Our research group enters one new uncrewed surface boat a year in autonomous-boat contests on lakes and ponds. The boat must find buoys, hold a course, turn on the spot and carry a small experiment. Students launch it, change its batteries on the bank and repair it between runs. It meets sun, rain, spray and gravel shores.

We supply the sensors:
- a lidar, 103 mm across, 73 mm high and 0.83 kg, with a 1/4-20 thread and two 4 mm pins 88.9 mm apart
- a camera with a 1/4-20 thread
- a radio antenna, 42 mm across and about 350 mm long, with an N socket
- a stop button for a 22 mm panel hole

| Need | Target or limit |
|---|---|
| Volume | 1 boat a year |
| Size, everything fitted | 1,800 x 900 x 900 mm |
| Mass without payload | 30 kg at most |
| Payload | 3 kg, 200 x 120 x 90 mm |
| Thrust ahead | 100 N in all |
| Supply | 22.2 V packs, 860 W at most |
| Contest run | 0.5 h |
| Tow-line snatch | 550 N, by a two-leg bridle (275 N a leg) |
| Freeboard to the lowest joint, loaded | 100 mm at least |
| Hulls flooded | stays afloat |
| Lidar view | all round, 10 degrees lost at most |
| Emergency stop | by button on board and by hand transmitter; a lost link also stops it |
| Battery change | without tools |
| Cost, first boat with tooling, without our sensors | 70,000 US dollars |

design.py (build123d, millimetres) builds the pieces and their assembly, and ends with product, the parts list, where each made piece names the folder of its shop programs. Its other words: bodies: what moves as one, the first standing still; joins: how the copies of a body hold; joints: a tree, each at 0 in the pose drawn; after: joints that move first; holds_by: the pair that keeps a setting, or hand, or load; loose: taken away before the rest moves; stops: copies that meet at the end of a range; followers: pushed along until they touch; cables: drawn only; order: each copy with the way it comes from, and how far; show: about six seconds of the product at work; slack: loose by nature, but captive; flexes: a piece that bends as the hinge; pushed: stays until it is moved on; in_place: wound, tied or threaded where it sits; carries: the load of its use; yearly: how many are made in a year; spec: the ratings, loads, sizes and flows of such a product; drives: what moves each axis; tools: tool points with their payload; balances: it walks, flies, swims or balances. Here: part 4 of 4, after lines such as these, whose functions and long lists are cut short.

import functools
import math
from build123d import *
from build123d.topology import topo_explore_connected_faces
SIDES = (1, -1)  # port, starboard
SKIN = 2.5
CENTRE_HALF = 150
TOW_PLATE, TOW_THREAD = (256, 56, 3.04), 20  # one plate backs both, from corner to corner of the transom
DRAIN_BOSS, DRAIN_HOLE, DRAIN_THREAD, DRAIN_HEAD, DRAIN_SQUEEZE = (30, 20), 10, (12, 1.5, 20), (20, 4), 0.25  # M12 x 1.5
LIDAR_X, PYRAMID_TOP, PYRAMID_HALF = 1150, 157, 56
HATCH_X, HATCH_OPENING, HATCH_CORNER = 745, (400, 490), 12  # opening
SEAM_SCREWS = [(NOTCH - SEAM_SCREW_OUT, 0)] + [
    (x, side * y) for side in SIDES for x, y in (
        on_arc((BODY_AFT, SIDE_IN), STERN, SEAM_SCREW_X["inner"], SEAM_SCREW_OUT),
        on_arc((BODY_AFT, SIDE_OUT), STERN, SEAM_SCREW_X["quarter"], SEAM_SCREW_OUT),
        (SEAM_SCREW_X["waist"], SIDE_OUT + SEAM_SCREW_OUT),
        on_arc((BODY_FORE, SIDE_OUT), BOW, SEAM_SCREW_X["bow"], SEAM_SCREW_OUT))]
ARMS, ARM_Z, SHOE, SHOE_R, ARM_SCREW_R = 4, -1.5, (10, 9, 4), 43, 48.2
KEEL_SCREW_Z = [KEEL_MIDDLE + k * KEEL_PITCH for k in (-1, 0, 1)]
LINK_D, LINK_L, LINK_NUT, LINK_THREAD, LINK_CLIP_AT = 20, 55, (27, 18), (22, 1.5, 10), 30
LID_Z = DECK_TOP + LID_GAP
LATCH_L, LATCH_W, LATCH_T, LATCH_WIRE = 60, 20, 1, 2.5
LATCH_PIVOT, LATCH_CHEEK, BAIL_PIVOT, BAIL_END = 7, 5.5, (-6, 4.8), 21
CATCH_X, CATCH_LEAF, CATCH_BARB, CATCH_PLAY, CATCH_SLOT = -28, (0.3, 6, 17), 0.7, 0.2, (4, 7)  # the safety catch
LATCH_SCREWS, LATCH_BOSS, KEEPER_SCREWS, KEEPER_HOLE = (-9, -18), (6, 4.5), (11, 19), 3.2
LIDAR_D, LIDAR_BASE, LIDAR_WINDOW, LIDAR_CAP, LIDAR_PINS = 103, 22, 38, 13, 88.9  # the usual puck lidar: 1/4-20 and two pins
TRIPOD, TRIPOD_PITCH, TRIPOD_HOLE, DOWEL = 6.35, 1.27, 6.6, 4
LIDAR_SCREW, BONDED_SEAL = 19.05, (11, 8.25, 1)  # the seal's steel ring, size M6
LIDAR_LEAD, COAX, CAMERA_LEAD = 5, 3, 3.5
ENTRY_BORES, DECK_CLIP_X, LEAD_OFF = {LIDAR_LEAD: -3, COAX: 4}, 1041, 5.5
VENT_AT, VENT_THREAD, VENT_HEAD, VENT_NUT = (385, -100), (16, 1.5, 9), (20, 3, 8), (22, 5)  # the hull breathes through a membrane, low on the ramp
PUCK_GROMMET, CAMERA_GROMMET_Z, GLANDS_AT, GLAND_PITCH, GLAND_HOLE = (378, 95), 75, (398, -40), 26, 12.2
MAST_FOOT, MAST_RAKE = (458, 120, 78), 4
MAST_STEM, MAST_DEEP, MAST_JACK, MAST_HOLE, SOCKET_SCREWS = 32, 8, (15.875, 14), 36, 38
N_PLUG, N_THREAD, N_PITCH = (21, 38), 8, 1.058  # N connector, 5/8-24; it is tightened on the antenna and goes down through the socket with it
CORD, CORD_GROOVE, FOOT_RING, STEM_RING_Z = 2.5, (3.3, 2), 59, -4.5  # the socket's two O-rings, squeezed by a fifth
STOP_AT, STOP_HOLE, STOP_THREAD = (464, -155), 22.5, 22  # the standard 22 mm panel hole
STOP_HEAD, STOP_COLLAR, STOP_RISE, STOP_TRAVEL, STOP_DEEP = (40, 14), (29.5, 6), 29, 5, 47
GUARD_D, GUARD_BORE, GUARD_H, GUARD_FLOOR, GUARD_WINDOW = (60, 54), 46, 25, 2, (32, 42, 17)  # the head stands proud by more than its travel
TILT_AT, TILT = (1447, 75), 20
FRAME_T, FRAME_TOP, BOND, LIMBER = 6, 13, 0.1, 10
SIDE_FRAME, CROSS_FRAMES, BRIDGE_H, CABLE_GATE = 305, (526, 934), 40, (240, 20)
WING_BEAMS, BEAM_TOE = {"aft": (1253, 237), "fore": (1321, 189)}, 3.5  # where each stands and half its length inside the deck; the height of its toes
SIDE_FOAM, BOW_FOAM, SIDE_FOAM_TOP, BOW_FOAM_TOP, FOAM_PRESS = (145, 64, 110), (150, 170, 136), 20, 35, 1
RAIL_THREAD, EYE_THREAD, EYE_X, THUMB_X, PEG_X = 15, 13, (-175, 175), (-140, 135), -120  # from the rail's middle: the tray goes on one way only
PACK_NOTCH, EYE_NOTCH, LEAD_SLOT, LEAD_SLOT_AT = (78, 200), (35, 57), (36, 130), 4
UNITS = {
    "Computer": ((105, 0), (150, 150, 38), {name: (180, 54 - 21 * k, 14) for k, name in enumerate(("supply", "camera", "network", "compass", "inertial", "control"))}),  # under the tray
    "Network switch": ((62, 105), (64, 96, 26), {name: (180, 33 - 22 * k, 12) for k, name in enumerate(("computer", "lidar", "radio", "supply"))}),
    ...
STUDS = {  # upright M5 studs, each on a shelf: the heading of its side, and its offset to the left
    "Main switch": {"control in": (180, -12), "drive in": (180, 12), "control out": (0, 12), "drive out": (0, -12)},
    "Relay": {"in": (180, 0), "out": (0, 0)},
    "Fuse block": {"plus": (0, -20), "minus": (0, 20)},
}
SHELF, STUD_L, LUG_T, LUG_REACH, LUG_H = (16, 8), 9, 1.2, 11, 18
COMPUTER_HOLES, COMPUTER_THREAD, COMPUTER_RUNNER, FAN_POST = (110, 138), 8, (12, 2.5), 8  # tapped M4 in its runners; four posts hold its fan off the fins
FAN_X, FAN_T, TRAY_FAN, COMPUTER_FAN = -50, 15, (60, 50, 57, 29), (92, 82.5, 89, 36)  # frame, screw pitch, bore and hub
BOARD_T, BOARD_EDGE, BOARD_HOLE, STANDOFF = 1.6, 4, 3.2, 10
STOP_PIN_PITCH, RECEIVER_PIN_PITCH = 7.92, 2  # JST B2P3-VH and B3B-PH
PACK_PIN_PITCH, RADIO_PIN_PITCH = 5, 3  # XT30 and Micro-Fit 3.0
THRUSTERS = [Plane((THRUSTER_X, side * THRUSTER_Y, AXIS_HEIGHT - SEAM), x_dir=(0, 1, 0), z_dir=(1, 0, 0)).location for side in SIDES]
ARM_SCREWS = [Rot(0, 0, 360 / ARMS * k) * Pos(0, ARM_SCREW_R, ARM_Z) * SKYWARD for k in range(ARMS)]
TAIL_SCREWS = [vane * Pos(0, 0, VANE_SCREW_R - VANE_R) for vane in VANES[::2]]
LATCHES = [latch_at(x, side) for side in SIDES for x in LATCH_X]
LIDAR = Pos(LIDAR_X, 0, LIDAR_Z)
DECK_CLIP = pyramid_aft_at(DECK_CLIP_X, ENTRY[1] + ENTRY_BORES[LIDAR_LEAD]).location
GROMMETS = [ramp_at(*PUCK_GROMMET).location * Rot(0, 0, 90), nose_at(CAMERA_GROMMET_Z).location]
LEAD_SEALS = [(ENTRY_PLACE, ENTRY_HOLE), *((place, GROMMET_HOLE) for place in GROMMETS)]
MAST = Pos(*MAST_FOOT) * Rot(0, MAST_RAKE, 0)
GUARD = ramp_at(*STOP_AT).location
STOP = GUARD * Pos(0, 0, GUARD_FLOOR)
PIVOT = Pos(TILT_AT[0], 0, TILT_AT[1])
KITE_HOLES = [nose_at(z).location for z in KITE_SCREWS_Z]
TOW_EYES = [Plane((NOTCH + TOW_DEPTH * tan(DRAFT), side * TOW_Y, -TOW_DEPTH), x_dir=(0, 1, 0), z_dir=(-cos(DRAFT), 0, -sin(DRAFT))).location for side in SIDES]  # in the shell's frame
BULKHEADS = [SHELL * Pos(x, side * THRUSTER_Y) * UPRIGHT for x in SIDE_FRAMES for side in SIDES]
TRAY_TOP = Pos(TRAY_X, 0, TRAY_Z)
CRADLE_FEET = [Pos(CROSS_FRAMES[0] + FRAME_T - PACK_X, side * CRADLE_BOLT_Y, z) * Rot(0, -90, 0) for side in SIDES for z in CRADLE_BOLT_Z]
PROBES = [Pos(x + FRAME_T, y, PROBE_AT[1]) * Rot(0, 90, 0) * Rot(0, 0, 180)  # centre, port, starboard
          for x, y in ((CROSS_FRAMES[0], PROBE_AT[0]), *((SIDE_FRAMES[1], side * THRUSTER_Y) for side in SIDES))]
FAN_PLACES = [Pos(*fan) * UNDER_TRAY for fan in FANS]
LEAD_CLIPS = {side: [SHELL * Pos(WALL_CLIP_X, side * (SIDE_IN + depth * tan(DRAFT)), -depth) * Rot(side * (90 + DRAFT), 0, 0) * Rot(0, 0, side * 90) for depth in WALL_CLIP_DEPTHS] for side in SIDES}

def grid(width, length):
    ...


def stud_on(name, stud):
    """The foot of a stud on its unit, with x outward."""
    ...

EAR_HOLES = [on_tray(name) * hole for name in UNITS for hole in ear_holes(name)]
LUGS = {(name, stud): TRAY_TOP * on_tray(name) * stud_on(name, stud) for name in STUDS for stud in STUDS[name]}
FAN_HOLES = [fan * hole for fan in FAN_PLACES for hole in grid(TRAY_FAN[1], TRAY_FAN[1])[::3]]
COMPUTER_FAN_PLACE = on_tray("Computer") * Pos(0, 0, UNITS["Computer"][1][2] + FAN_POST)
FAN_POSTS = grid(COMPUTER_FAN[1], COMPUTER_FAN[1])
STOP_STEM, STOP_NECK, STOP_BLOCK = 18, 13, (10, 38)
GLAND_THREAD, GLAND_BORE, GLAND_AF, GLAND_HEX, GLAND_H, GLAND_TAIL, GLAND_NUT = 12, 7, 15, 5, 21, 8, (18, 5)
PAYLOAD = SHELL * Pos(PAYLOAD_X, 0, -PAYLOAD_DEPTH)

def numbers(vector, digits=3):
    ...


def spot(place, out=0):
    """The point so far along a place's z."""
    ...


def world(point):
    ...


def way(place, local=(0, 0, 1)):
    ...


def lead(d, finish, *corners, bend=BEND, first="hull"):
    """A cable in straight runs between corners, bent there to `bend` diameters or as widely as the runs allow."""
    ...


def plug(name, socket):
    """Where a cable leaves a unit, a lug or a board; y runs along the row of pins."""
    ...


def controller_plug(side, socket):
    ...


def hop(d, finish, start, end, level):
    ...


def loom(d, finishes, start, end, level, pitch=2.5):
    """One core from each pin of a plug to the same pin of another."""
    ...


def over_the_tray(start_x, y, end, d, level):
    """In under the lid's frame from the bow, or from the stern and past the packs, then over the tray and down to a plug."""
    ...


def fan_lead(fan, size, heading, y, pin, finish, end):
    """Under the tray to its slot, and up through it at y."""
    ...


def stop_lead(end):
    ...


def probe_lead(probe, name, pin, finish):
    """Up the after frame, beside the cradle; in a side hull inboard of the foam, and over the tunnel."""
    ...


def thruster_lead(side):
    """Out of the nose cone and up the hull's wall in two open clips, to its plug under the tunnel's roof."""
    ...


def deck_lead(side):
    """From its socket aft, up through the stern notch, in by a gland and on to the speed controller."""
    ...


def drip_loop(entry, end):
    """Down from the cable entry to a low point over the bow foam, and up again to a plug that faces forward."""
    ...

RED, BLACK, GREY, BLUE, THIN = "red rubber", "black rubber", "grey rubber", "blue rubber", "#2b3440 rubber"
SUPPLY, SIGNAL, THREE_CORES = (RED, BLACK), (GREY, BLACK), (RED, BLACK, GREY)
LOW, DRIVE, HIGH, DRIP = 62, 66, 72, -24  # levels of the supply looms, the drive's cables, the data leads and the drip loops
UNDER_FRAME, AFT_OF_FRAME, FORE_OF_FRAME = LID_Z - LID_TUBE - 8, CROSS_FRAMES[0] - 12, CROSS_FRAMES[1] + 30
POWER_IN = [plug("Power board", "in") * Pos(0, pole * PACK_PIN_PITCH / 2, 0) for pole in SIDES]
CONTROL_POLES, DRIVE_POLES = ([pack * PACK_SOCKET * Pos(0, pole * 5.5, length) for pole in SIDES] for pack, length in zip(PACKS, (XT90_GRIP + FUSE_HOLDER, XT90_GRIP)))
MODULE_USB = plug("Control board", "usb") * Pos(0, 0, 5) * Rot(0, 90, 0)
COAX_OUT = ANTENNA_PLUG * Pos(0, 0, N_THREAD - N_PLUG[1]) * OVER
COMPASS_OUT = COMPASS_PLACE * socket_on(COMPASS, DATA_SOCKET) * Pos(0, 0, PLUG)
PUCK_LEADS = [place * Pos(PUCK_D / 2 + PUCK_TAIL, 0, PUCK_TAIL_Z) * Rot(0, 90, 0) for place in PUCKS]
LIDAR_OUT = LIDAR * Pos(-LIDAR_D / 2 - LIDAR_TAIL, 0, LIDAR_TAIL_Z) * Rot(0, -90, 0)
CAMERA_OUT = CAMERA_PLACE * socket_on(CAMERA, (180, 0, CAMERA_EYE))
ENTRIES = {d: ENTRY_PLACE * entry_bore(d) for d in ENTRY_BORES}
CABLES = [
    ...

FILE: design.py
    *[run(side) for side in SIDES for run in (thruster_lead, deck_lead)],
    *loom(1.4, SUPPLY, plug("Fuse block", "sense"), plug("Control board", "drive rail"), HIGH + 8),
    hop(3, RED, CONTROL_POLES[1], plug("Main switch", "control in"), HIGH + 10),
    hop(3, BLACK, CONTROL_POLES[0], POWER_IN[0], LOW + 4),
    hop(3, RED, plug("Main switch", "control out"), POWER_IN[1], HIGH + 3),
    *loom(2.5, SUPPLY, plug("Power board", "computer"), plug("Computer", "supply"), LOW, pitch=4),
    *[core for socket, unit in (("network", "Network switch"), ("lidar", "Lidar interface")) for core in loom(1.8, SUPPLY, plug("Power board", socket), plug(unit, "supply"), LOW)],
    *loom(1.8, SUPPLY, plug("Power board", "radio"), plug("Radio", "supply"), LOW, pitch=RADIO_PIN_PITCH),
    *loom(1.8, THREE_CORES, plug("Power board", "control"), plug("Control board", "supply"), LOW + 5),
    *[fan_lead(*fan, pin, finish, plug("Power board", socket)) for pin, finish in zip((-0.5, 0.5), SUPPLY) for socket, fan in (
        ("starboard fan", (FAN_PLACES[0], TRAY_FAN[0], -90, -LEAD_SLOT[1] / 4)), ("port fan", (FAN_PLACES[1], TRAY_FAN[0], 90, LEAD_SLOT[1] / 4)),
        ("computer fan", (COMPUTER_FAN_PLACE, COMPUTER_FAN[0], 180, LEAD_SLOT[1] / 8)))],
    *[stop_lead(end) for end in SIDES],
    *loom(1.8, THREE_CORES, plug("Control board", "radio stop") * Pos(0, 1.25), plug("Radio stop", "contacts"), LOW - 8),  # on pins 2 to 4
    *loom(1.8, THREE_CORES, plug("Control board", "coil"), plug("Relay", "coil"), LOW),
    *[core for side in SIDES for core in loom(1.4, SIGNAL, plug("Control board", side), controller_plug(side, "signal"), HIGH - 2)],
    *loom(1.4, THREE_CORES, plug("Control board", "receiver"), plug("Receiver", "data"), HIGH + 6, pitch=RECEIVER_PIN_PITCH),
    hop(3.5, GREY, plug("Receiver", "stop"), plug("Radio stop", "receiver"), DRIVE),
    *[probe_lead(probe, f"{name} leak", pin, finish) for probe, name in zip(PROBES, ("centre", "port", "starboard")) for pin, finish in zip((-0.5, 0.5), SIGNAL)],
    hop(3.5, GREY, MODULE_USB, plug("Computer", "control"), HIGH),
    hop(3.5, GREY, plug("Inertial unit", "data"), plug("Computer", "inertial"), DRIVE),
    lead(3.5, GREY, spot(COMPASS_OUT), spot(COMPASS_OUT, 30), *over_the_tray(FORE_OF_FRAME, -4, plug("Computer", "compass"), 3.5, UNDER_FRAME)),
    hop(4, BLUE, plug("Computer", "network"), plug("Network switch", "computer"), LOW - 8),
    hop(4, BLUE, plug("Lidar interface", "network"), plug("Network switch", "lidar"), HIGH - 2),
    hop(4, BLUE, plug("Radio", "network"), plug("Network switch", "radio"), HIGH - 2),

    # The coax hangs in a loop, by which the antenna and its plug can be drawn up out of the socket.
    lead(5, BLACK, spot(COAX_OUT), spot(COAX_OUT, 85), (AFT_OF_FRAME - 10, MAST_FOOT[1], spot(COAX_OUT, 85).Z),
         *[(x, CENTRE_HALF - 10, UNDER_FRAME) for x in (AFT_OF_FRAME - 10, AFT_OF_FRAME + 40)], spot(plug("Radio", "antenna"), 24), spot(plug("Radio", "antenna"))),
    lead(LIDAR_LEAD, THIN, spot(LIDAR_OUT), spot(LIDAR_OUT, 10), spot(DECK_CLIP * Pos(18, 0), LEAD_OFF), spot(DECK_CLIP * Pos(-8, 0), LEAD_OFF),
         spot(ENTRIES[LIDAR_LEAD], 14), *drip_loop(ENTRIES[LIDAR_LEAD], plug("Lidar interface", "lidar"))),
    lead(COAX, THIN, spot(PUCK_LEADS[0]), spot(PUCK_LEADS[0], 32), spot(ENTRIES[COAX], 14), *drip_loop(ENTRIES[COAX], plug("Inertial unit", "fore puck")), bend=8),
    lead(COAX, THIN, spot(PUCK_LEADS[1]), spot(PUCK_LEADS[1], 15), spot(GROMMETS[0], 22), spot(GROMMETS[0], -45), (AFT_OF_FRAME - 25, PUCK_GROMMET[1], 0),
         *over_the_tray(AFT_OF_FRAME, PUCK_GROMMET[1], plug("Inertial unit", "aft puck"), COAX, HIGH)),
    lead(CAMERA_LEAD, THIN, spot(CAMERA_OUT), spot(CAMERA_OUT, 8), spot(CAMERA_OUT * Pos(-6, 0, 0), 44), spot(GROMMETS[1], 16), spot(GROMMETS[1], -36),
         (WING_BEAMS["aft"][0] - 20, 44, BRIDGE_H + 10), (LIDAR_X, 44, DRIP), (FORE_OF_FRAME + 70, 44, UNDER_FRAME),
         *over_the_tray(FORE_OF_FRAME, 44, plug("Computer", "camera"), CAMERA_LEAD, UNDER_FRAME), bend=4, first="camera"),
]


# ======================================================== Product

def made(folder, material, finish, **more):
    return {"folder": folder, "material": material, "finish": finish, **more}


def bought(name, material, finish, grams, *threads, **more):
    return {"bought": name, "material": material, "finish": finish, "grams": grams, **({"threads": list(threads)} if threads else {}), **more}


def thread(male, d, pitch, start, end, place=Pos()):
    return {"male": male, "d": d, "pitch": pitch, "from": numbers(spot(place, start)), "to": numbers(spot(place, end))}


def stud_threads(name):
    return [thread(True, 5, 0.8, 0, STUD_L, stud_on(name, stud)) for stud in STUDS[name]]


def copies(name, count, group=1):
    """The copies of a piece; where they come in groups of count, those of one group."""
    return [f"{name}-{(group - 1) * count + k + 1}" for k in range(count)]


def put(what, side=(0, 0, 1), travel=60, **more):
    return {"put": [what] if isinstance(what, str) else what, "from": list(side), "travel": travel, **more}


def back(side):
    return [-value + 0.0 for value in side]


FORE, AFT, PORT, STARBOARD, ABOVE, BELOW = (1, 0, 0), (-1, 0, 0), (0, 1, 0), (0, -1, 0), (0, 0, 1), (0, 0, -1)
HANDS = {1: "Port", 2: "Starboard"}
NYLON, STEEL = "#17181b plastic", "stainless steel"
LIDAR_UNIT = "16-channel lidar 103 x 73, spun by its own direct-drive motor, 12 V 8 W, 100 m, IP67"
LATCH_UNIT = "toggle latch 60 x 20 with safety catch, wire bail, M3 concealed fixing, black steel, 400 N"
STOP_UNIT = "emergency stop button 22 mm, low 40 mm head, twist release, 1 NC, 10 A, IP65 with its panel gasket"
FAN_UNIT = "axial fan 60 x 60 x 15, 12 V 1.5 W, 28 m3/h"
COMPUTER_FAN_UNIT = "axial fan 92 x 92 x 15, 12 V 2 W, 55 m3/h"
VENT_UNIT = "nylon membrane vent plug M16 x 1.5 with O-ring seal and locknut, IP68, 7 L/min at 7 kPa"
GLAND_UNIT = "nylon dome gland M12 x 1.5 with locknut, for 3.5 to 7 mm cable, IP68"
SEAL_UNIT = "bonded seal M6, 6.7 x 11 x 1, nitrile, 400 bar"
OFF_RAMP, OFF_NOSE, OFF_TRANSOM, UP_MAST = way(GUARD), way(KITE_HOLES[0]), way(TOW_EYES[0]), way(MAST)
LID_BAR_COPIES = copies("Lid side bar", 2) + copies("Lid end bar", 2)
BULKHEAD_COPIES, SIDE_FOAM_COPIES = copies("Side bulkhead", len(BULKHEADS)), copies("Side foam", len(BULKHEADS))
WELDED = [*copies("Keel pad", 2), *copies("Drain boss", 3), *copies("Lead clip", 4), *copies("Connector clip", 4), *copies("Cross frame", 2), *BULKHEAD_COPIES,
          "Aft wing beam-1", "Fore wing beam-1", "Payload shelf-1"]
SEAL_COPIES = [("Entry seat-1", "Cable entry-1", "Entry plate-1"), *((f"Grommet seat-{n}", f"Grommet-{n}", f"Grommet plate-{n}") for n in (1, 2))]
BLACK_PP = "#24262a plastic"
LEVER_OPEN, BAIL_OPEN, UNHOOKED, CATCH_OPEN = 130, 150, 120, 6
OPEN = {name: angle for n in range(1, 5) for name, angle in ((f"catch {n}", CATCH_OPEN), (f"latch {n}", UNHOOKED), (f"bail {n}", BAIL_OPEN))}


def thruster_steps(n):
    return [
        {"group": f"rotor {n}", "steps": [{"put": [f"Shaft-{n}"]}, put(f"Shaft clip-{n}", STARBOARD, 20), put(f"Rotor base-{n}", FORE), put(f"Magnet ring-{n}", FORE)]},
        {"group": f"nozzle {n}", "steps": [{"put": [f"Nozzle-{n}"]}, put(copies("Foot insert", 4, n), ABOVE, 20)]},
        {"group": f"thruster {n}", "steps": [
            {"put": [f"Stator base-{n}"]}, put(copies("Nose insert", 2, n), FORE, 20), put(f"Bearing tube-{n}", AFT, 30),
            put(f"Bush-{2 * n - 1}", FORE, 20), put(f"Stator-{n}", AFT, 40), put(f"Bush-{2 * n}", AFT, 20),
            put(f"@rotor {n}", AFT), put(f"Collar-{n}", FORE, 20), put(f"Set screw-{n}", PORT, 20),
            put(f"Nose cone-{n}", FORE, 30), put(copies("Nose screw", 2, n), FORE, 50), put(f"@nozzle {n}", AFT),
            *[put(name, way(THRUSTERS[0] * hole), 20) for name, hole in zip(copies("Arm screw", ARMS, n), ARM_SCREWS)],
            put(f"Thruster bracket-{n}", ABOVE, 20), put(copies("Foot screw", 4, n), ABOVE, 50)]},
        put(f"@thruster {n}", BELOW, 40), put(copies("Keel screw", len(KEEL_SCREW_Z), n), BELOW, 30),
        put(f"{HANDS[n]} propeller-1", AFT, 60), put(copies("Propeller screw", 2, n), AFT, 20),
        {"group": f"tail {n}", "steps": [{"put": [f"Tail cone-{n}"]}, *[put(name, way(THRUSTERS[0] * hole), 20) for name, hole in zip(copies("Tail insert", 2, n), TAIL_SCREWS)]]},
        put(f"@tail {n}", AFT, 30), *[put(name, way(THRUSTERS[0] * hole), 20) for name, hole in zip(copies("Tail screw", 2, n), TAIL_SCREWS)],
        {"group": f"connector {n}", "steps": [{"put": [f"Lead socket-{n}"]}, put(f"Lead plug-{n}", FORE, 20)]}, put(f"@connector {n}", BELOW, 40)]


product = {
    "name": "Autonomous competition trimaran",
    "yearly": 1,
    "pieces": {
        "Lower shell": made("lower_shell", "PP", BLACK_PP),
        "Deck": made("deck", "ASA", "#5a5c66 plastic"),
        "Seam seal": made("seam_seal", "foam", "grey rubber"),  # as the hatch gasket, soft closed-cell EPDM: 14 kPa at a third
        "Keel pad": made("keel_pad", "PP", BLACK_PP),
        "Side bulkhead": made("side_bulkhead", "PP", BLACK_PP),
        "Cross frame": made("cross_frame", "PP", BLACK_PP),
        "Aft wing beam": made("aft_wing_beam", "PP", BLACK_PP),
        "Fore wing beam": made("fore_wing_beam", "PP", BLACK_PP),
        "Lead clip": made("lead_clip", "PP", BLACK_PP),
        "Connector clip": made("connector_clip", "PP", BLACK_PP),
        "Drain boss": made("drain_boss", "PP", BLACK_PP, threads=[thread(False, *DRAIN_THREAD[:2], DRAIN_BOSS[1], 0)]),
        "Payload shelf": made("payload_shelf", "PP", BLACK_PP),
        "Tow plate": made("tow_plate", "aluminium 5052-H32", "aluminium"),
        "Side foam": made("side_foam", "foam", "#d9d2b8 plastic"),
        "Bow foam": made("bow_foam", "foam", "#d9d2b8 plastic"),
        "Rail": made("rail", "aluminium 6061-T6", "aluminium"),
        "Battery cradle": made("battery_cradle", "PA12", "light grey plastic"),
        "Tray": made("tray", "ABS", "#c9cbc8 plastic"),
        "Heat spreader": made("heat_spreader", "aluminium 6061-T6", "aluminium"),
        "Power board": made("power_board", "FR4", "green"),
        "Control board": made("control_board", "FR4", "green"),
        "Nozzle": made("nozzle", "PA12", NYLON),
        "Stator base": made("stator_base", "PA12", NYLON),
        "Bearing tube": made("bearing_tube", "aluminium 6061-T6", "aluminium"),
        "Nose cone": made("nose_cone", "PA12", NYLON),
        "Thruster bracket": made("thruster_bracket", "PA12", NYLON),
        "Tail cone": made("tail_cone", "PA12", NYLON),
        "Port propeller": made("port_propeller", "PA12", "#3f86e0 plastic"),
        "Starboard propeller": made("starboard_propeller", "PA12", "#3f86e0 plastic"),
        "Rotor base": made("rotor_base", "aluminium 6061-T6", "aluminium"),
        "Shaft": made("shaft", "stainless steel 316", STEEL),
        "Collar": made("collar", "stainless steel 316", STEEL),
        "Hatch": made("hatch", "PC", "#b4c8de plastic"),
        "Lid flap": made("lid_flap", "PC", "#b4c8de plastic"),
        "Lid side bar": made("lid_side_bar", "aluminium 6061-T6", "aluminium"),
        "Lid end bar": made("lid_end_bar", "aluminium 6061-T6", "aluminium"),
        "Latch plate": made("latch_plate", "aluminium 5052-H32", "aluminium"),
        "Keeper plate": made("keeper_plate", "aluminium 5052-H32", "aluminium"),
        "Hatch gasket": made("hatch_gasket", "foam", BLACK),
        "Hatch rim": made("hatch_rim", "ABS", "#33353a plastic"),
        "Lidar plate": made("lidar_plate", "aluminium 5052-H32", "aluminium"),
        "Lidar seat": made("lidar_seat", "ABS", "#33353a plastic"),
        "Entry seat": made("entry_seat", "PA12", NYLON),
        "Entry plate": made("entry_plate", "aluminium 5052-H32", "aluminium"),
        "Grommet seat": made("grommet_seat", "PA12", NYLON),
        "Grommet plate": made("grommet_plate", "aluminium 5052-H32", "aluminium"),
        "Antenna socket": made("antenna_socket", "PA12", NYLON),
        "Ramp doubler": made("ramp_doubler", "ABS", "#33353a plastic"),
        "Stop guard": made("stop_guard", "PA12", "#f5c416 plastic"),
        "Camera bracket": made("camera_bracket", "PA12", NYLON),
        "Camera arm": made("camera_arm", "PA12", NYLON),

        "Stator": bought("potted brushless stator 28 x 15, bore 11, 9 slots, 16 V 25 A 390 W, 0.5 N m", "copper", "#8a4b26 plastic", 48),
        "Magnet ring": bought("coated outer-rotor magnet ring 35 x 19.5, 12 poles", "steel", "blackened steel", 36),
        "Bush": bought("flanged plain bush 5 x 7 x 5, flange 11, PPS, for running under water", "filled pps with solid lubricant", "dark grey plastic", 0.3),
        "Battery": bought("lithium polymer pack 6S 22.2 V 16 Ah, with 60 A protection board and thermistor, XT90 and balance sockets", "lithium polymer", "#22262e plastic", 1950),
        "Drive plug": bought("connector XT90-S, keyed, with two brass contacts and an anti-spark resistor, 90 A", "pa6", "yellow plastic", 9),
        "Control plug": bought("keyed plug XT90 with in-line blade fuse holder, fuse 7.5 A 32 V", "pa6", "yellow plastic", 18),
        "Cable lug": bought("right-angle crimp ring lug M5, insulated barrel, 80 A", "copper", "#b9bcc0 paint", 4),
        "Deck clip": bought("adhesive cable clip 19 x 19, for 5 mm cable", "pa6", "black plastic", 0.9),
        "Seam spacer": bought("nylon spacer 7 x 4.2 x 4", "pa6", "white plastic", 0.11),
        "Lidar seal ring": bought(SEAL_UNIT, "zinc steel", "zinc steel", 0.32),
        "Lidar seal lip": bought(SEAL_UNIT, "rubber", BLACK, 0.02),
        "Battery strap": bought("hook-and-loop strap 20 x 800", "fabric", "red fabric", 13, flexible=True),
        "Foam strap": bought("hook-and-loop strap 20 x 700", "fabric", "red fabric", 11, flexible=True),
        "Payload strap": bought("hook-and-loop strap 20 x 700", "fabric", "red fabric", 11, flexible=True),
        "Computer": bought("four-core computer 150 x 150 x 38 in a finned case, with posts for a 92 mm fan, 12 V 30 W", "aluminium", "#2d3138 paint", 1100,
                           *(thread(False, 4, 0.7, 0, COMPUTER_THREAD, hole) for hole in grid(*COMPUTER_HOLES)),
                           *(thread(False, 3, 0.5, 0, -COMPUTER_THREAD, post * Pos(0, 0, UNITS["Computer"][1][2] + FAN_POST)) for post in FAN_POSTS)),
        "Computer fan frame": bought(COMPUTER_FAN_UNIT, "pbt, glass-filled", "black plastic", 40),
        "Computer fan rotor": bought(COMPUTER_FAN_UNIT, "pbt, glass-filled", "dark grey plastic", 25),
        "Lead plug": bought("circular cable plug 27 x 55, 3 poles, 30 A, IP68, for 4.5 to 7 mm cable", "pa6", "black plastic", 24, thread(False, *LINK_THREAD[:2], -LINK_NUT[1] / 2, 0)),
        "Lead socket": bought("circular in-line socket 26 x 55, 3 poles, 30 A, IP68, for 4.5 to 7 mm cable", "pa6", "black plastic", 22, thread(True, *LINK_THREAD[:2], -LINK_THREAD[2], 0)),
        "Vent": bought(VENT_UNIT, "pa6", "#6d7079 plastic", 4, thread(True, *VENT_THREAD[:2], 0, -VENT_THREAD[2])),
        "Vent nut": bought(VENT_UNIT, "pa6", "#6d7079 plastic", 1.3, thread(False, *VENT_THREAD[:2], 0, VENT_NUT[1])),
        "Drain plug": bought("nylon screw plug M12 x 1.5 x 20, hexagon socket 6", "pa6", "black plastic", 3.8, thread(True, *DRAIN_THREAD[:2], 0, -DRAIN_THREAD[2])),
        "Drain seal": bought("rubber washer 12 x 20 x 1.5", "rubber EPDM", BLACK, 0.4),
        "Network switch": bought("network switch, 12 V 2 W", "steel", "#27406b paint", 190),
        "Lidar interface": bought("lidar interface box, 12 V, fused 3 A", "abs", "light grey plastic", 110),
        "Radio": bought("5 GHz network radio, 24 V 6 W", "abs", "white plastic", 140),
        "Inertial unit": bought("inertial unit with two-antenna satellite receiver, USB 5 V 1 W", "aluminium", "#b02a24 paint", 40),
        "Compass": bought("three-axis compass, USB 5 V 0.2 W", "abs", "black plastic", 30),
        "Receiver": bought("2.4 GHz remote-control receiver with failsafe, 5 V 0.3 W", "abs", "black plastic", 14),
        "Radio stop": bought("two-channel fail-safe remote-control switch, isolated contacts 1 A, 5 V 0.2 W", "abs", "#b8261f plastic", 10),
        "Leak probe": bought("bilge water probe, two contacts, 5 V", "abs", "#2458a6 plastic", 6),
        "Main switch": bought("two-pole battery switch, 48 V 100 A", "pa6", "#b8261f plastic", 150, *stud_threads("Main switch")),
        "Relay": bought("power relay 120 A with auxiliary NO contact, coil 12 V 2.4 W", "pa6", "black plastic", 130, *stud_threads("Relay")),
        "Fuse block": bought("blade fuse block with negative bus and two XT60 outlets, 32 V, two 30 A fuses and a 1 A way", "pa6", "dark grey plastic", 110, *stud_threads("Fuse block")),
        "Speed controller": bought("reversing brushless speed controller, 7 to 26 V 30 A, XT60 and MR60 plugs", "aluminium", "#2458a6 plastic", 30),
        "Fan frame": bought(FAN_UNIT, "pbt, glass-filled", "black plastic", 24.4),
        "Fan rotor": bought(FAN_UNIT, "pbt, glass-filled", "dark grey plastic", 16.8),
        "Lidar base": bought(LIDAR_UNIT, "aluminium", "#dfe2e6 paint", 330, thread(False, TRIPOD, TRIPOD_PITCH, 0, 7)),
        "Lidar window": bought(LIDAR_UNIT, "pc", "#2c4030 plastic", 40),
        "Lidar cap": bought(LIDAR_UNIT, "aluminium", "#dfe2e6 paint", 160),
        "Lidar rotor": bought(LIDAR_UNIT, "aluminium", "aluminium", 100),
        "Lidar optics": bought(LIDAR_UNIT, "aluminium", "black plastic", 200),
        "Satellite antenna": bought("active satellite antenna puck 58 x 20, 5 V 20 mA, adhesive base", "abs", "#8b9199 plastic", 70),
        "Antenna": bought("5 GHz omnidirectional antenna 42 x 350, N socket", "glass fibre", "white plastic", 280,
                          thread(True, MAST_JACK[0], N_PITCH, -MAST_DEEP - MAST_JACK[1], -MAST_DEEP - 2)),
        "Antenna plug": bought("N plug for 5 mm coax, 21 x 38", "brass", "chrome", 32, thread(False, MAST_JACK[0], N_PITCH, N_THREAD, 0)),
        "Camera": bought("sealed USB camera 44 x 29 x 27, 5 V 2 W, 1/4-20 thread", "aluminium", "#202226 paint", 55, thread(False, TRIPOD, TRIPOD_PITCH, 0, 7)),
        "Stop body": bought(STOP_UNIT, "pa6", "black plastic", 12, thread(True, STOP_THREAD, 1.5, -STOP_NECK, -0.5)),
        "Stop head": bought(STOP_UNIT, "pa6", "red plastic", 12),
        "Stop nut": bought(STOP_UNIT, "pa6", "grey plastic", 4, thread(False, STOP_THREAD, 1.5, -GUARD_FLOOR - SKIN - 6, -GUARD_FLOOR - SKIN)),
        "Stop contacts": bought(STOP_UNIT, "pa6", "grey plastic", 17),
        "Latch base": bought(LATCH_UNIT, "zinc steel", "blackened steel", 6.5, *(thread(False, 3, 0.5, 0, LATCH_BOSS[1], Pos(x, 0)) for x in LATCH_SCREWS)),
        "Latch catch": bought(LATCH_UNIT, "stainless spring steel 301", STEEL, 0.4),
        "Latch lever": bought(LATCH_UNIT, "zinc steel", "blackened steel", 6.8),
        "Latch bail": bought(LATCH_UNIT, "zinc steel", STEEL, 3),
        "Keeper": bought("corner keeper for toggle latch 60, black steel, 400 N", "zinc steel", "blackened steel", 2.5),
        "Gland": bought(GLAND_UNIT, "pa6", "#6d7079 plastic", 4, thread(True, GLAND_THREAD, 1.5, 0, -GLAND_TAIL)),
        "Gland nut": bought(GLAND_UNIT, "pa6", "#6d7079 plastic", 1, thread(False, GLAND_THREAD, 1.5, 0, GLAND_NUT[1])),
        "Grommet": bought("tapered rubber cable seal 18 to 26 x 15.5, 50 Shore, with a collar, bored and slit for one lead", "rubber EPDM", BLACK, 7.5),
        "Cable entry": bought("tapered rubber cable seal 25 to 33 x 15.5, 50 Shore, with a collar, bored and slit for two leads", "rubber EPDM", "#5a5c66 rubber", 13),
        **{name: bought(f"eye bolt M6 x {length}, 75 kg, stainless A2", "stainless steel 304", STEEL, grams, thread(True, 6, 1, -length, 0))
           for name, length, grams in (("Lifting eye", EYE_THREAD, 45), ("Tow eye", TOW_THREAD, 46.5))},
        "Tow seal": bought("rubber washer 6 x 20 x 1.5", "rubber EPDM", BLACK, 0.5),
        "Tow washer": bought("large washer 6.4 x 18 x 1.6, stainless A4", "stainless steel 316", STEEL, 2.8),
        "Thumb screw": bought("knurled thumb screw M4 x 16, with collar, head 16 x 9.5", "stainless steel 303", STEEL, 9, thread(True, 4, 0.7, 0, -16)),
        "Standoff": bought("brass hexagon spacer M3 x 10, tapped through", "brass", "brass", 1.76, thread(False, 3, 0.5, 0, STANDOFF / 2), thread(False, 3, 0.5, STANDOFF, STANDOFF / 2)),
        "Arm screw": bought("countersunk thread-forming screw for plastics 3 x 12, stainless A4", "stainless steel 316", STEEL, 0.8, thread(True, 3, -1.3, -1.86, -12)),
        "Lidar screw": bought("button head screw 1/4-20 x 3/4, stainless", "stainless steel 304", STEEL, 6, thread(True, TRIPOD, TRIPOD_PITCH, 0, -LIDAR_SCREW)),
        "Tripod screw": bought("wing-head tripod screw 1/4-20 x 3/8", "steel", "black plastic", 5, thread(True, TRIPOD, TRIPOD_PITCH, 0, -9.5)),
        # The set, propeller, tail, keel, rail, latch and keeper screws have a dry nylon patch, which is not drawn
        # No anaerobic threadlocker is used, since it cracks polycarbonate and ASA; latch and keeper screws are bedded in neutral silicone.
        **{name: {"bought": size, "material": "stainless steel 316", "finish": STEEL} for size, names in {
            "ISO7380 M4x25": ["Seam screw"], "ISO7380 M4x40": ["Pivot screw"], "ISO7380 M3x6": ["Board screw", "Propeller screw"], "ISO7380 M3x8": ["Clamp screw", "Keeper screw"],
            "ISO7380 M3x10": ["Standoff screw", "Latch screw"], "ISO7380 M5x16": ["Cradle screw"], "ISO7380 M6x20": ["Rail screw"],
            "ISO4762 M3x12": ["Nose screw", "Foot screw"], "ISO10642 M5x16": ["Keel screw"], "ISO10642 M3x8": ["Tail screw"], "ISO10642 M4x12": ["Computer screw"],
            "ISO7380 M3x20": ["Computer fan screw"], "ISO4026 M3x4": ["Set screw"],
            "TAPPING 2.9x9.5": ["Unit screw", "Spreader screw", "Probe screw", "Compass screw", "Seat screw"], "TAPPING 2.9x13": ["Bracket screw"], "TAPPING 2.9x16": ["Socket screw"], "TAPPING 2.9x22": ["Fan screw"],
            "ISO7089 M3": ["Keeper washer"], "ISO7089 M4": ["Seam washer", "Pivot washer"], "ISO7089 M5": ["Cradle washer"], "ISO7089 M6": ["Rail washer"],
            "DIN137 M4": ["Spring washer"], "DIN6799 4": ["Shaft clip"], "DIN315 M4": ["Wing nut"], "ISO10511 M4": ["Pivot nut"], "ISO4032 M5": ["Stud nut"], "ISO7040 M6": ["Tow nut"],
            "ISO2338 4x16": ["Lidar pin", "Tray pin"]}.items() for name in names},
        **{name: {"bought": "INSERT M3x4"} for name in ("Nose insert", "Foot insert", "Tail insert", "Clamp insert")},
        **{name: {"bought": "INSERT M5x10"} for name in ("Keel insert", "Cradle insert")},
        "Foot ring": {"bought": f"ORING {FOOT_RING}x{CORD}", "material": "rubber EPDM"},
        "Stem ring": {"bought": f"ORING {MAST_STEM}x{CORD}", "material": "rubber EPDM"},
    },
    "bodies": {
        "hull": ["Lower shell-1"],
        **{f"{HANDS[n].lower()} propeller": [f"{HANDS[n]} propeller-1", *(f"{name}-{n}" for name in ("Rotor base", "Shaft", "Shaft clip", "Magnet ring", "Collar", "Set screw")), *copies("Propeller screw", 2, n)] for n in HANDS},
        "lidar rotor": ["Lidar rotor-1", "Lidar optics-1"],
        "camera": ["Camera arm-1", "Camera-1", "Tripod screw-1"],
        "stop head": ["Stop head-1"],
        "hatch": ["Hatch-1", "Lid flap-1", *LID_BAR_COPIES, *copies("Keeper", 4), *copies("Keeper plate", 2), *copies("Keeper washer", 8), *copies("Keeper screw", 8)],
        **{f"{part} {n}": [f"Latch {part}-{n}"] for part in ("catch", "lever", "bail") for n in range(1, 5)},
        **{f"fan {n}": [f"Fan rotor-{n}"] for n in (1, 2)},
        "fan 3": ["Computer fan rotor-1"],
    },
    "joins": [
        # Polypropylene takes no glue: all that is fixed in the shell is of the same plastic, and is hot-air welded
        *[[name, "Lower shell-1", "weld"] for name in WELDED],
        *[[name, f"Cross frame-{n}", "weld"] for n in (1, 2) for name in copies("Side bulkhead", 2, n + 1)],
        *[[foam, bulkhead, "press"] for foam, bulkhead in zip(SIDE_FOAM_COPIES, BULKHEAD_COPIES)],
        *[["Foam strap-1", name, "tie"] for name in ("Bow foam-1", "Cross frame-2")],
        *[join for seat, cone, _ in SEAL_COPIES for join in ([seat, "Deck-1", "glue"], [cone, seat, "press"])],
        *[[name, "Deck-1", "glue"] for name in ("Seam seal-1", "Hatch rim-1", "Hatch gasket-1", "Lidar plate-1", "Ramp doubler-1", *copies("Latch plate", 4), "Deck clip-1", "Satellite antenna-2")],
        *[[name, "Deck-1", "glue"] for name in ("Stop guard-1", "Camera bracket-1", "Lidar seat-1")],  # bedded in marine sealant
        *[[side_bar, end_bar, "weld"] for side_bar in copies("Lid side bar", 2) for end_bar in copies("Lid end bar", 2)],  # TIG, dressed flush
        *[[name, "Hatch-1", "glue"] for name in (*LID_BAR_COPIES, "Lid flap-1")],  # foam tape that takes up the lid's growth in the sun; its 1 mm is not drawn
        ["Satellite antenna-1", "Lidar cap-1", "glue"], ["Clamp insert-1", "Antenna socket-1", "press"],
        ["Control plug-1", "Battery-1", "press"], ["Drive plug-1", "Battery-2", "press"],
        *[["Battery strap-1", name, "tie"] for name in ("Battery cradle-1", *copies("Battery", 2))],
        *[[name, "Battery cradle-1", "press"] for name in copies("Cradle insert", len(CRADLE_FEET))],
        *[join for n in (1, 2) for join in (
            [f"Payload strap-{n}", "Payload shelf-1", "tie"], [f"Tray pin-{n}", f"Rail-{n}", "press"],
            [f"Lead plug-{n}", f"Connector clip-{2 * n - 1}", "snap"], [f"Lead socket-{n}", f"Connector clip-{2 * n}", "snap"],
            *([name, f"Tail cone-{n}", "press"] for name in copies("Tail insert", 2, n)),
            *([name, f"Keel pad-{n}", "press"] for name in copies("Keel insert", len(KEEL_SCREW_Z), n)),
            [f"Speed controller-{n}", "Heat spreader-1", "glue"], [f"Lidar pin-{n}", "Lidar plate-1", "press"],
            [f"Bearing tube-{n}", f"Stator base-{n}", "press"], [f"Stator-{n}", f"Bearing tube-{n}", "glue"], [f"Shaft-{n}", f"Rotor base-{n}", "press"], [f"Magnet ring-{n}", f"Rotor base-{n}", "glue"],
            *([name, f"Bearing tube-{n}", "press"] for name in copies("Bush", 2, n)),
            *([name, f"Stator base-{n}", "press"] for name in copies("Nose insert", 2, n)),
            *([name, f"Nozzle-{n}", "press"] for name in copies("Foot insert", 4, n)))],
    ],
    "joints": [
        *[{"name": f"{HANDS[n].lower()} propeller", "type": "hinge", "on": "hull", "moves": f"{HANDS[n].lower()} propeller", "at": world(THRUSTERS[n - 1].position), "axis": FORE} for n in HANDS],
        {"name": "lidar", "type": "hinge", "on": "hull", "moves": "lidar rotor", "at": world(spot(LIDAR, LIDAR_BASE)), "axis": ABOVE},
        {"name": "camera tilt", "type": "hinge", "on": "hull", "moves": "camera", "at": world(PIVOT.position), "axis": PORT, "range": [-TILT, TILT], "holds_by": ["Camera bracket-1", "Camera arm-1"]},
        {"name": "stop button", "type": "slide", "on": "hull", "moves": "stop head", "at": world(spot(STOP, STOP_RISE)), "axis": back(OFF_RAMP), "range": [0, STOP_TRAVEL], "holds_by": ["Stop body-1", "Stop head-1"]},
        # A latch is 2.2 mm past dead centre when its lever lies on the tongue. To open it: draw back the catch, lift the lever, and swing the slack bail off its keeper.
        *[joint for n, latch in enumerate(LATCHES, 1) for joint in (
            {"name": f"catch {n}", "type": "hinge", "on": "hull", "moves": f"catch {n}", "at": world(spot(latch * Pos(CATCH_X, 0, LATCH_T))), "axis": way(latch, STARBOARD),
             "range": [0, CATCH_OPEN], "flexes": f"Latch catch-{n}"},
            {"name": f"latch {n}", "type": "hinge", "on": "hull", "moves": f"lever {n}", "at": world(spot(latch, LATCH_PIVOT)), "axis": way(latch, PORT), "range": [0, LEVER_OPEN],
             "holds_by": [f"Latch catch-{n}", f"Latch lever-{n}"], "after": {f"catch {n}": CATCH_OPEN}},
            {"name": f"bail {n}", "type": "hinge", "on": f"lever {n}", "moves": f"bail {n}", "at": world(spot(latch * Pos(BAIL_PIVOT[0], 0, BAIL_PIVOT[1]))), "axis": way(latch, STARBOARD),
             "slack": True})],
        {"name": "hatch", "type": "slide", "on": "hull", "moves": "hatch", "at": world((HATCH_X, 0, LID_Z)), "axis": ABOVE, "range": [0, 60], "loose": True, "after": OPEN},
        *[{"name": f"fan {n}", "type": "hinge", "on": "hull", "moves": f"fan {n}", "at": world(spot(TRAY_TOP * fan)), "axis": ABOVE} for n, fan in enumerate([*FAN_PLACES, COMPUTER_FAN_PLACE], 1)],
    ],
    "followers": [{"joint": f"bail {n}", "between": [f"Latch bail-{n}", "Deck-1"], "pushed": True} for n in range(1, 5)],  # with the lid off, a bail slides on the deck
    "stops": [*[{"joint": "camera tilt", "at": side * TILT, "between": ["Camera arm-1", "Camera bracket-1"]} for side in SIDES],
              *[{"joint": f"latch {n}", "at": 0, "between": [f"Latch lever-{n}", f"Latch base-{n}"]} for n in range(1, 5)]],
    "drives": [
        *[{"joint": f"{HANDS[n].lower()} propeller", "by": [f"Stator-{n}", f"Magnet ring-{n}"], "rated": 0.4, "peak": 0.44, "speed": 3500 * 6} for n in HANDS],
        {"joint": "lidar", "by": ["Lidar base-1", "Lidar rotor-1"], "rated": 0.02, "peak": 0.04, "speed": 1200 * 6},
    ],
    "tools": [{"on": "Payload shelf-1", "at": world(spot(PAYLOAD, FRAME_T)), "payload_kg": 3}],
    "carries": [{"on": ["Payload shelf-1"], "newtons": 30}],
    "balances": True,  # it floats with 154 mm of freeboard; ashore it rests on both skegs and the forefoot; shut, it is craned in two slings under the hulls
    "cables": CABLES,
    "order": [
        {"put": ["Lower shell-1"]},
        # First all welding, outside and then inside. Each frame is tried in its hull, and is scribed and trimmed where the moulding leaves it under 0.5 of gap.
        put(copies("Keel pad", 2), BELOW, 30), put(copies("Drain boss", 3), BELOW, 30), put(copies("Connector clip", 4), BELOW, 30),
        *[put(copies("Lead clip", 2, n), way(LEAD_CLIPS[side][0]), 20) for n, side in enumerate(SIDES, 1)],
        {"group": "framing", "steps": [  # the rails hold the cross frames apart while they are welded
            {"put": ["Cross frame-1"]}, put(copies("Rail", 2), FORE), put(copies("Rail washer", 2, 2), AFT, 20), put(copies("Rail screw", 2, 2), AFT, 30),
            put("Cross frame-2", FORE), put(copies("Rail washer", 2), FORE, 20), put(copies("Rail screw", 2), FORE, 30), put(copies("Tray pin", 2), ABOVE, 20)]},
        put("@framing", ABOVE, 240), put(BULKHEAD_COPIES, ABOVE, 280), put(["Aft wing beam-1", "Fore wing beam-1"]),
        put(copies("Leak probe", len(PROBES)), FORE, 30), put(copies("Probe screw", 2 * len(PROBES)), FORE, 20), put("Payload shelf-1", ABOVE, 240),
        # Then what the hot air would harm. Each side block is lowered beside its bulkhead and pushed halfway through.
        *[{"put": copies("Side foam", 2, n), "path": [[along * (SIDE_FOAM[0] / 2 + 3 * FRAME_T), 0, 0], [0, 0, 200]]} for n, along in enumerate((1, 1, -1), 1)],
        put("Bow foam-1", ABOVE, 220), {"put": ["Foam strap-1"], "in_place": "tied"}, {"put": copies("Payload strap", 2), "in_place": "threaded"},
        put(copies("Keel insert", 2 * len(KEEL_SCREW_Z)), BELOW, 20), put(copies("Drain seal", 3), BELOW, 20), put(copies("Drain plug", 3), BELOW, 20),
        put(copies("Tow seal", 2), OFF_TRANSOM, 20), put(copies("Tow eye", 2), OFF_TRANSOM, 30), put("Tow plate-1", back(OFF_TRANSOM), 30),
        put(copies("Tow washer", 2), back(OFF_TRANSOM), 20), put(copies("Tow nut", 2), back(OFF_TRANSOM), 20),
        {"group": "cradle", "steps": [{"put": ["Battery cradle-1"]}, put(copies("Cradle insert", len(CRADLE_FEET)), AFT, 20)]},
        put("@cradle", ABOVE, 200), put(copies("Cradle washer", len(CRADLE_FEET)), AFT, 20), put(copies("Cradle screw", len(CRADLE_FEET)), AFT, 30),
        put(copies("Lifting eye", 4)), put("Compass-1", AFT, 30), put(copies("Compass screw", 2), AFT, 20),
        *thruster_steps(1), *thruster_steps(2),
        {"group": "tray", "steps": [
            {"put": ["Tray-1"]}, put(copies("Standoff", 8)), put(copies("Standoff screw", 8), BELOW, 20),
            put("Computer-1", BELOW), put(copies("Computer screw", 4)), put(["Computer fan frame-1", "Computer fan rotor-1"], BELOW), put(copies("Computer fan screw", 4), BELOW),
            put([f"{name}-1" for name in UNITS if name != "Computer"]), put(copies("Unit screw", len(EAR_HOLES))),
            *[put([f"Fan frame-{n}", f"Fan rotor-{n}"], BELOW) for n in (1, 2)], put(copies("Fan screw", len(FAN_HOLES)), BELOW),
            put("Heat spreader-1"), put(copies("Spreader screw", 4)), put(copies("Speed controller", 2)), put(["Power board-1", "Control board-1"]), put(copies("Board screw", 8)),
            put(copies("Cable lug", len(LUGS)), ABOVE, 30), put(copies("Stud nut", len(LUGS)), ABOVE, 30)]},
        put("@tray", ABOVE, 90), put(copies("Thumb screw", 4)), put(copies("Seam spacer", len(SEAM_SCREWS)), ABOVE, 20),
        {"group": "antenna", "steps": [{"put": ["Antenna-1"]}, put("Antenna plug-1", back(UP_MAST), 30)]},
        {"group": "lidar plate", "steps": [{"put": ["Lidar plate-1"]}, put(copies("Lidar pin", 2), ABOVE, 20)]},
        {"group": "antenna socket", "steps": [{"put": ["Antenna socket-1"]}, put("Clamp insert-1", STARBOARD, 30), put("Stem ring-1", UP_MAST, 40), put("Foot ring-1", back(OFF_RAMP), 30)]},

        {"group": "deck", "steps": [
            {"put": ["Deck-1"]}, put("Seam seal-1", BELOW, 20), put("Hatch rim-1", BELOW, 100), put("Hatch gasket-1", ABOVE, 90), put("@lidar plate", BELOW, 180), put("Ramp doubler-1", back(OFF_RAMP), 100),
            *[step for n, latch in enumerate(LATCHES, 1) for step in (
                put(f"Latch plate-{n}", back(way(latch)), 30), put([f"Latch {part}-{n}" for part in ("base", "catch", "lever", "bail")], way(latch), 30),
                put(copies("Latch screw", 2, n), back(way(latch)), 20))],
            put("Lidar seat-1"), put([f"Lidar {part}-1" for part in ("base", "rotor", "optics", "window", "cap")]),
            put(["Lidar seal ring-1", "Lidar seal lip-1"], BELOW, 180), put("Lidar screw-1", BELOW, 180),
            put("Satellite antenna-1"), put("Satellite antenna-2", OFF_RAMP), put("Deck clip-1", way(DECK_CLIP), 20),
            *[put(what, back(way(place)), 30) for n, (names, (place, _)) in enumerate(zip(SEAL_COPIES, LEAD_SEALS), 1) for what in (*names, copies("Seat screw", 2, n))],
            put("Vent-1", OFF_RAMP, 30), put("Vent nut-1", back(OFF_RAMP), 30), put(copies("Gland", 2), OFF_RAMP, 30), put(copies("Gland nut", 2), back(OFF_RAMP), 30),
            put("@antenna socket", OFF_RAMP), put(copies("Socket screw", 4), back(OFF_RAMP), 30), put("@antenna", UP_MAST, 90), put("Clamp screw-1", STARBOARD, 20),
            put("Stop guard-1", OFF_RAMP), put(["Stop body-1", "Stop head-1"], OFF_RAMP), put("Stop nut-1", back(OFF_RAMP), 30), put("Stop contacts-1", back(OFF_RAMP), 30),
            put("Camera bracket-1", OFF_NOSE), put(copies("Bracket screw", 2), back(OFF_NOSE), 30), put("Camera arm-1", ABOVE, 40), put("Pivot screw-1", STARBOARD),
            put("Pivot washer-1", PORT, 20), put("Pivot nut-1", PORT, 20), put("Camera-1", ABOVE, 30), put("Tripod screw-1", BELOW, 12)]},
        put("@deck", ABOVE, 120), put(copies("Seam screw", len(SEAM_SCREWS)), BELOW, 40), put(copies("Seam washer", len(SEAM_SCREWS)), ABOVE, 30),
        put(copies("Spring washer", len(SEAM_SCREWS)), ABOVE, 30), put(copies("Wing nut", len(SEAM_SCREWS)), ABOVE, 30),
        put("Battery-1", ABOVE, 260), put("Battery-2", ABOVE, 260), {"put": ["Battery strap-1"], "in_place": "tied"}, put(["Control plug-1", "Drive plug-1"], FORE, 12),
        {"group": "lid frame", "steps": [{"put": ["Lid side bar-1"]}, put(copies("Lid end bar", 2)), put("Lid side bar-2")]},
        {"group": "hatch", "steps": [{"put": ["Hatch-1"]}, put("Lid flap-1", ABOVE, 40), put("@lid frame", BELOW, 30), put(copies("Keeper plate", 2), BELOW, 30), put(copies("Keeper", 4)),
                                     put(copies("Keeper washer", 8), ABOVE, 20), put(copies("Keeper screw", 8), ABOVE, 20)]},
        # The lid is laid on with the latches open; here their bails are held aside
        put("@hatch", ABOVE, 60, aside={f"Latch bail-{n}": way(latch, (0, 0, 12)) for n, latch in enumerate(LATCHES, 1)}),
    ],
    "show": [
        {"move": {"camera tilt": 12, "lidar": 360}, "seconds": 1},
        {"move": {"port propeller": -1800, "starboard propeller": 1800, "lidar": 1440, "fan 1": 1440, "fan 2": 1440, "fan 3": 1440}, "seconds": 2, "steady": True},  # ahead
        {"move": {"port propeller": -450, "starboard propeller": 3150, "lidar": 2250, "fan 1": 2520, "fan 2": 2520, "fan 3": 2520}, "seconds": 1.5, "steady": True},  # turning to port
        {"move": {"port propeller": 0, "starboard propeller": 2520, "lidar": 2880, "camera tilt": 0, "fan 1": 3240, "fan 2": 3240, "fan 3": 3240}, "seconds": 1.5},  # astern, to stop
    ],
    "spec": {
        "grams": 22000,
        "volts": 22.2, "watts": 849, "run_hours": 0.5,  # watts flat out, when the drive pack lasts 25 minutes; hours on a contest run
        "loads": [{"on": f"Nozzle-{n}", "newtons": 50, "way": FORE} for n in HANDS] + [{"on": name, "newtons": 275, "way": AFT} for name in copies("Tow eye", 2)],  # thrust; a tow-line's snatch
    },
}
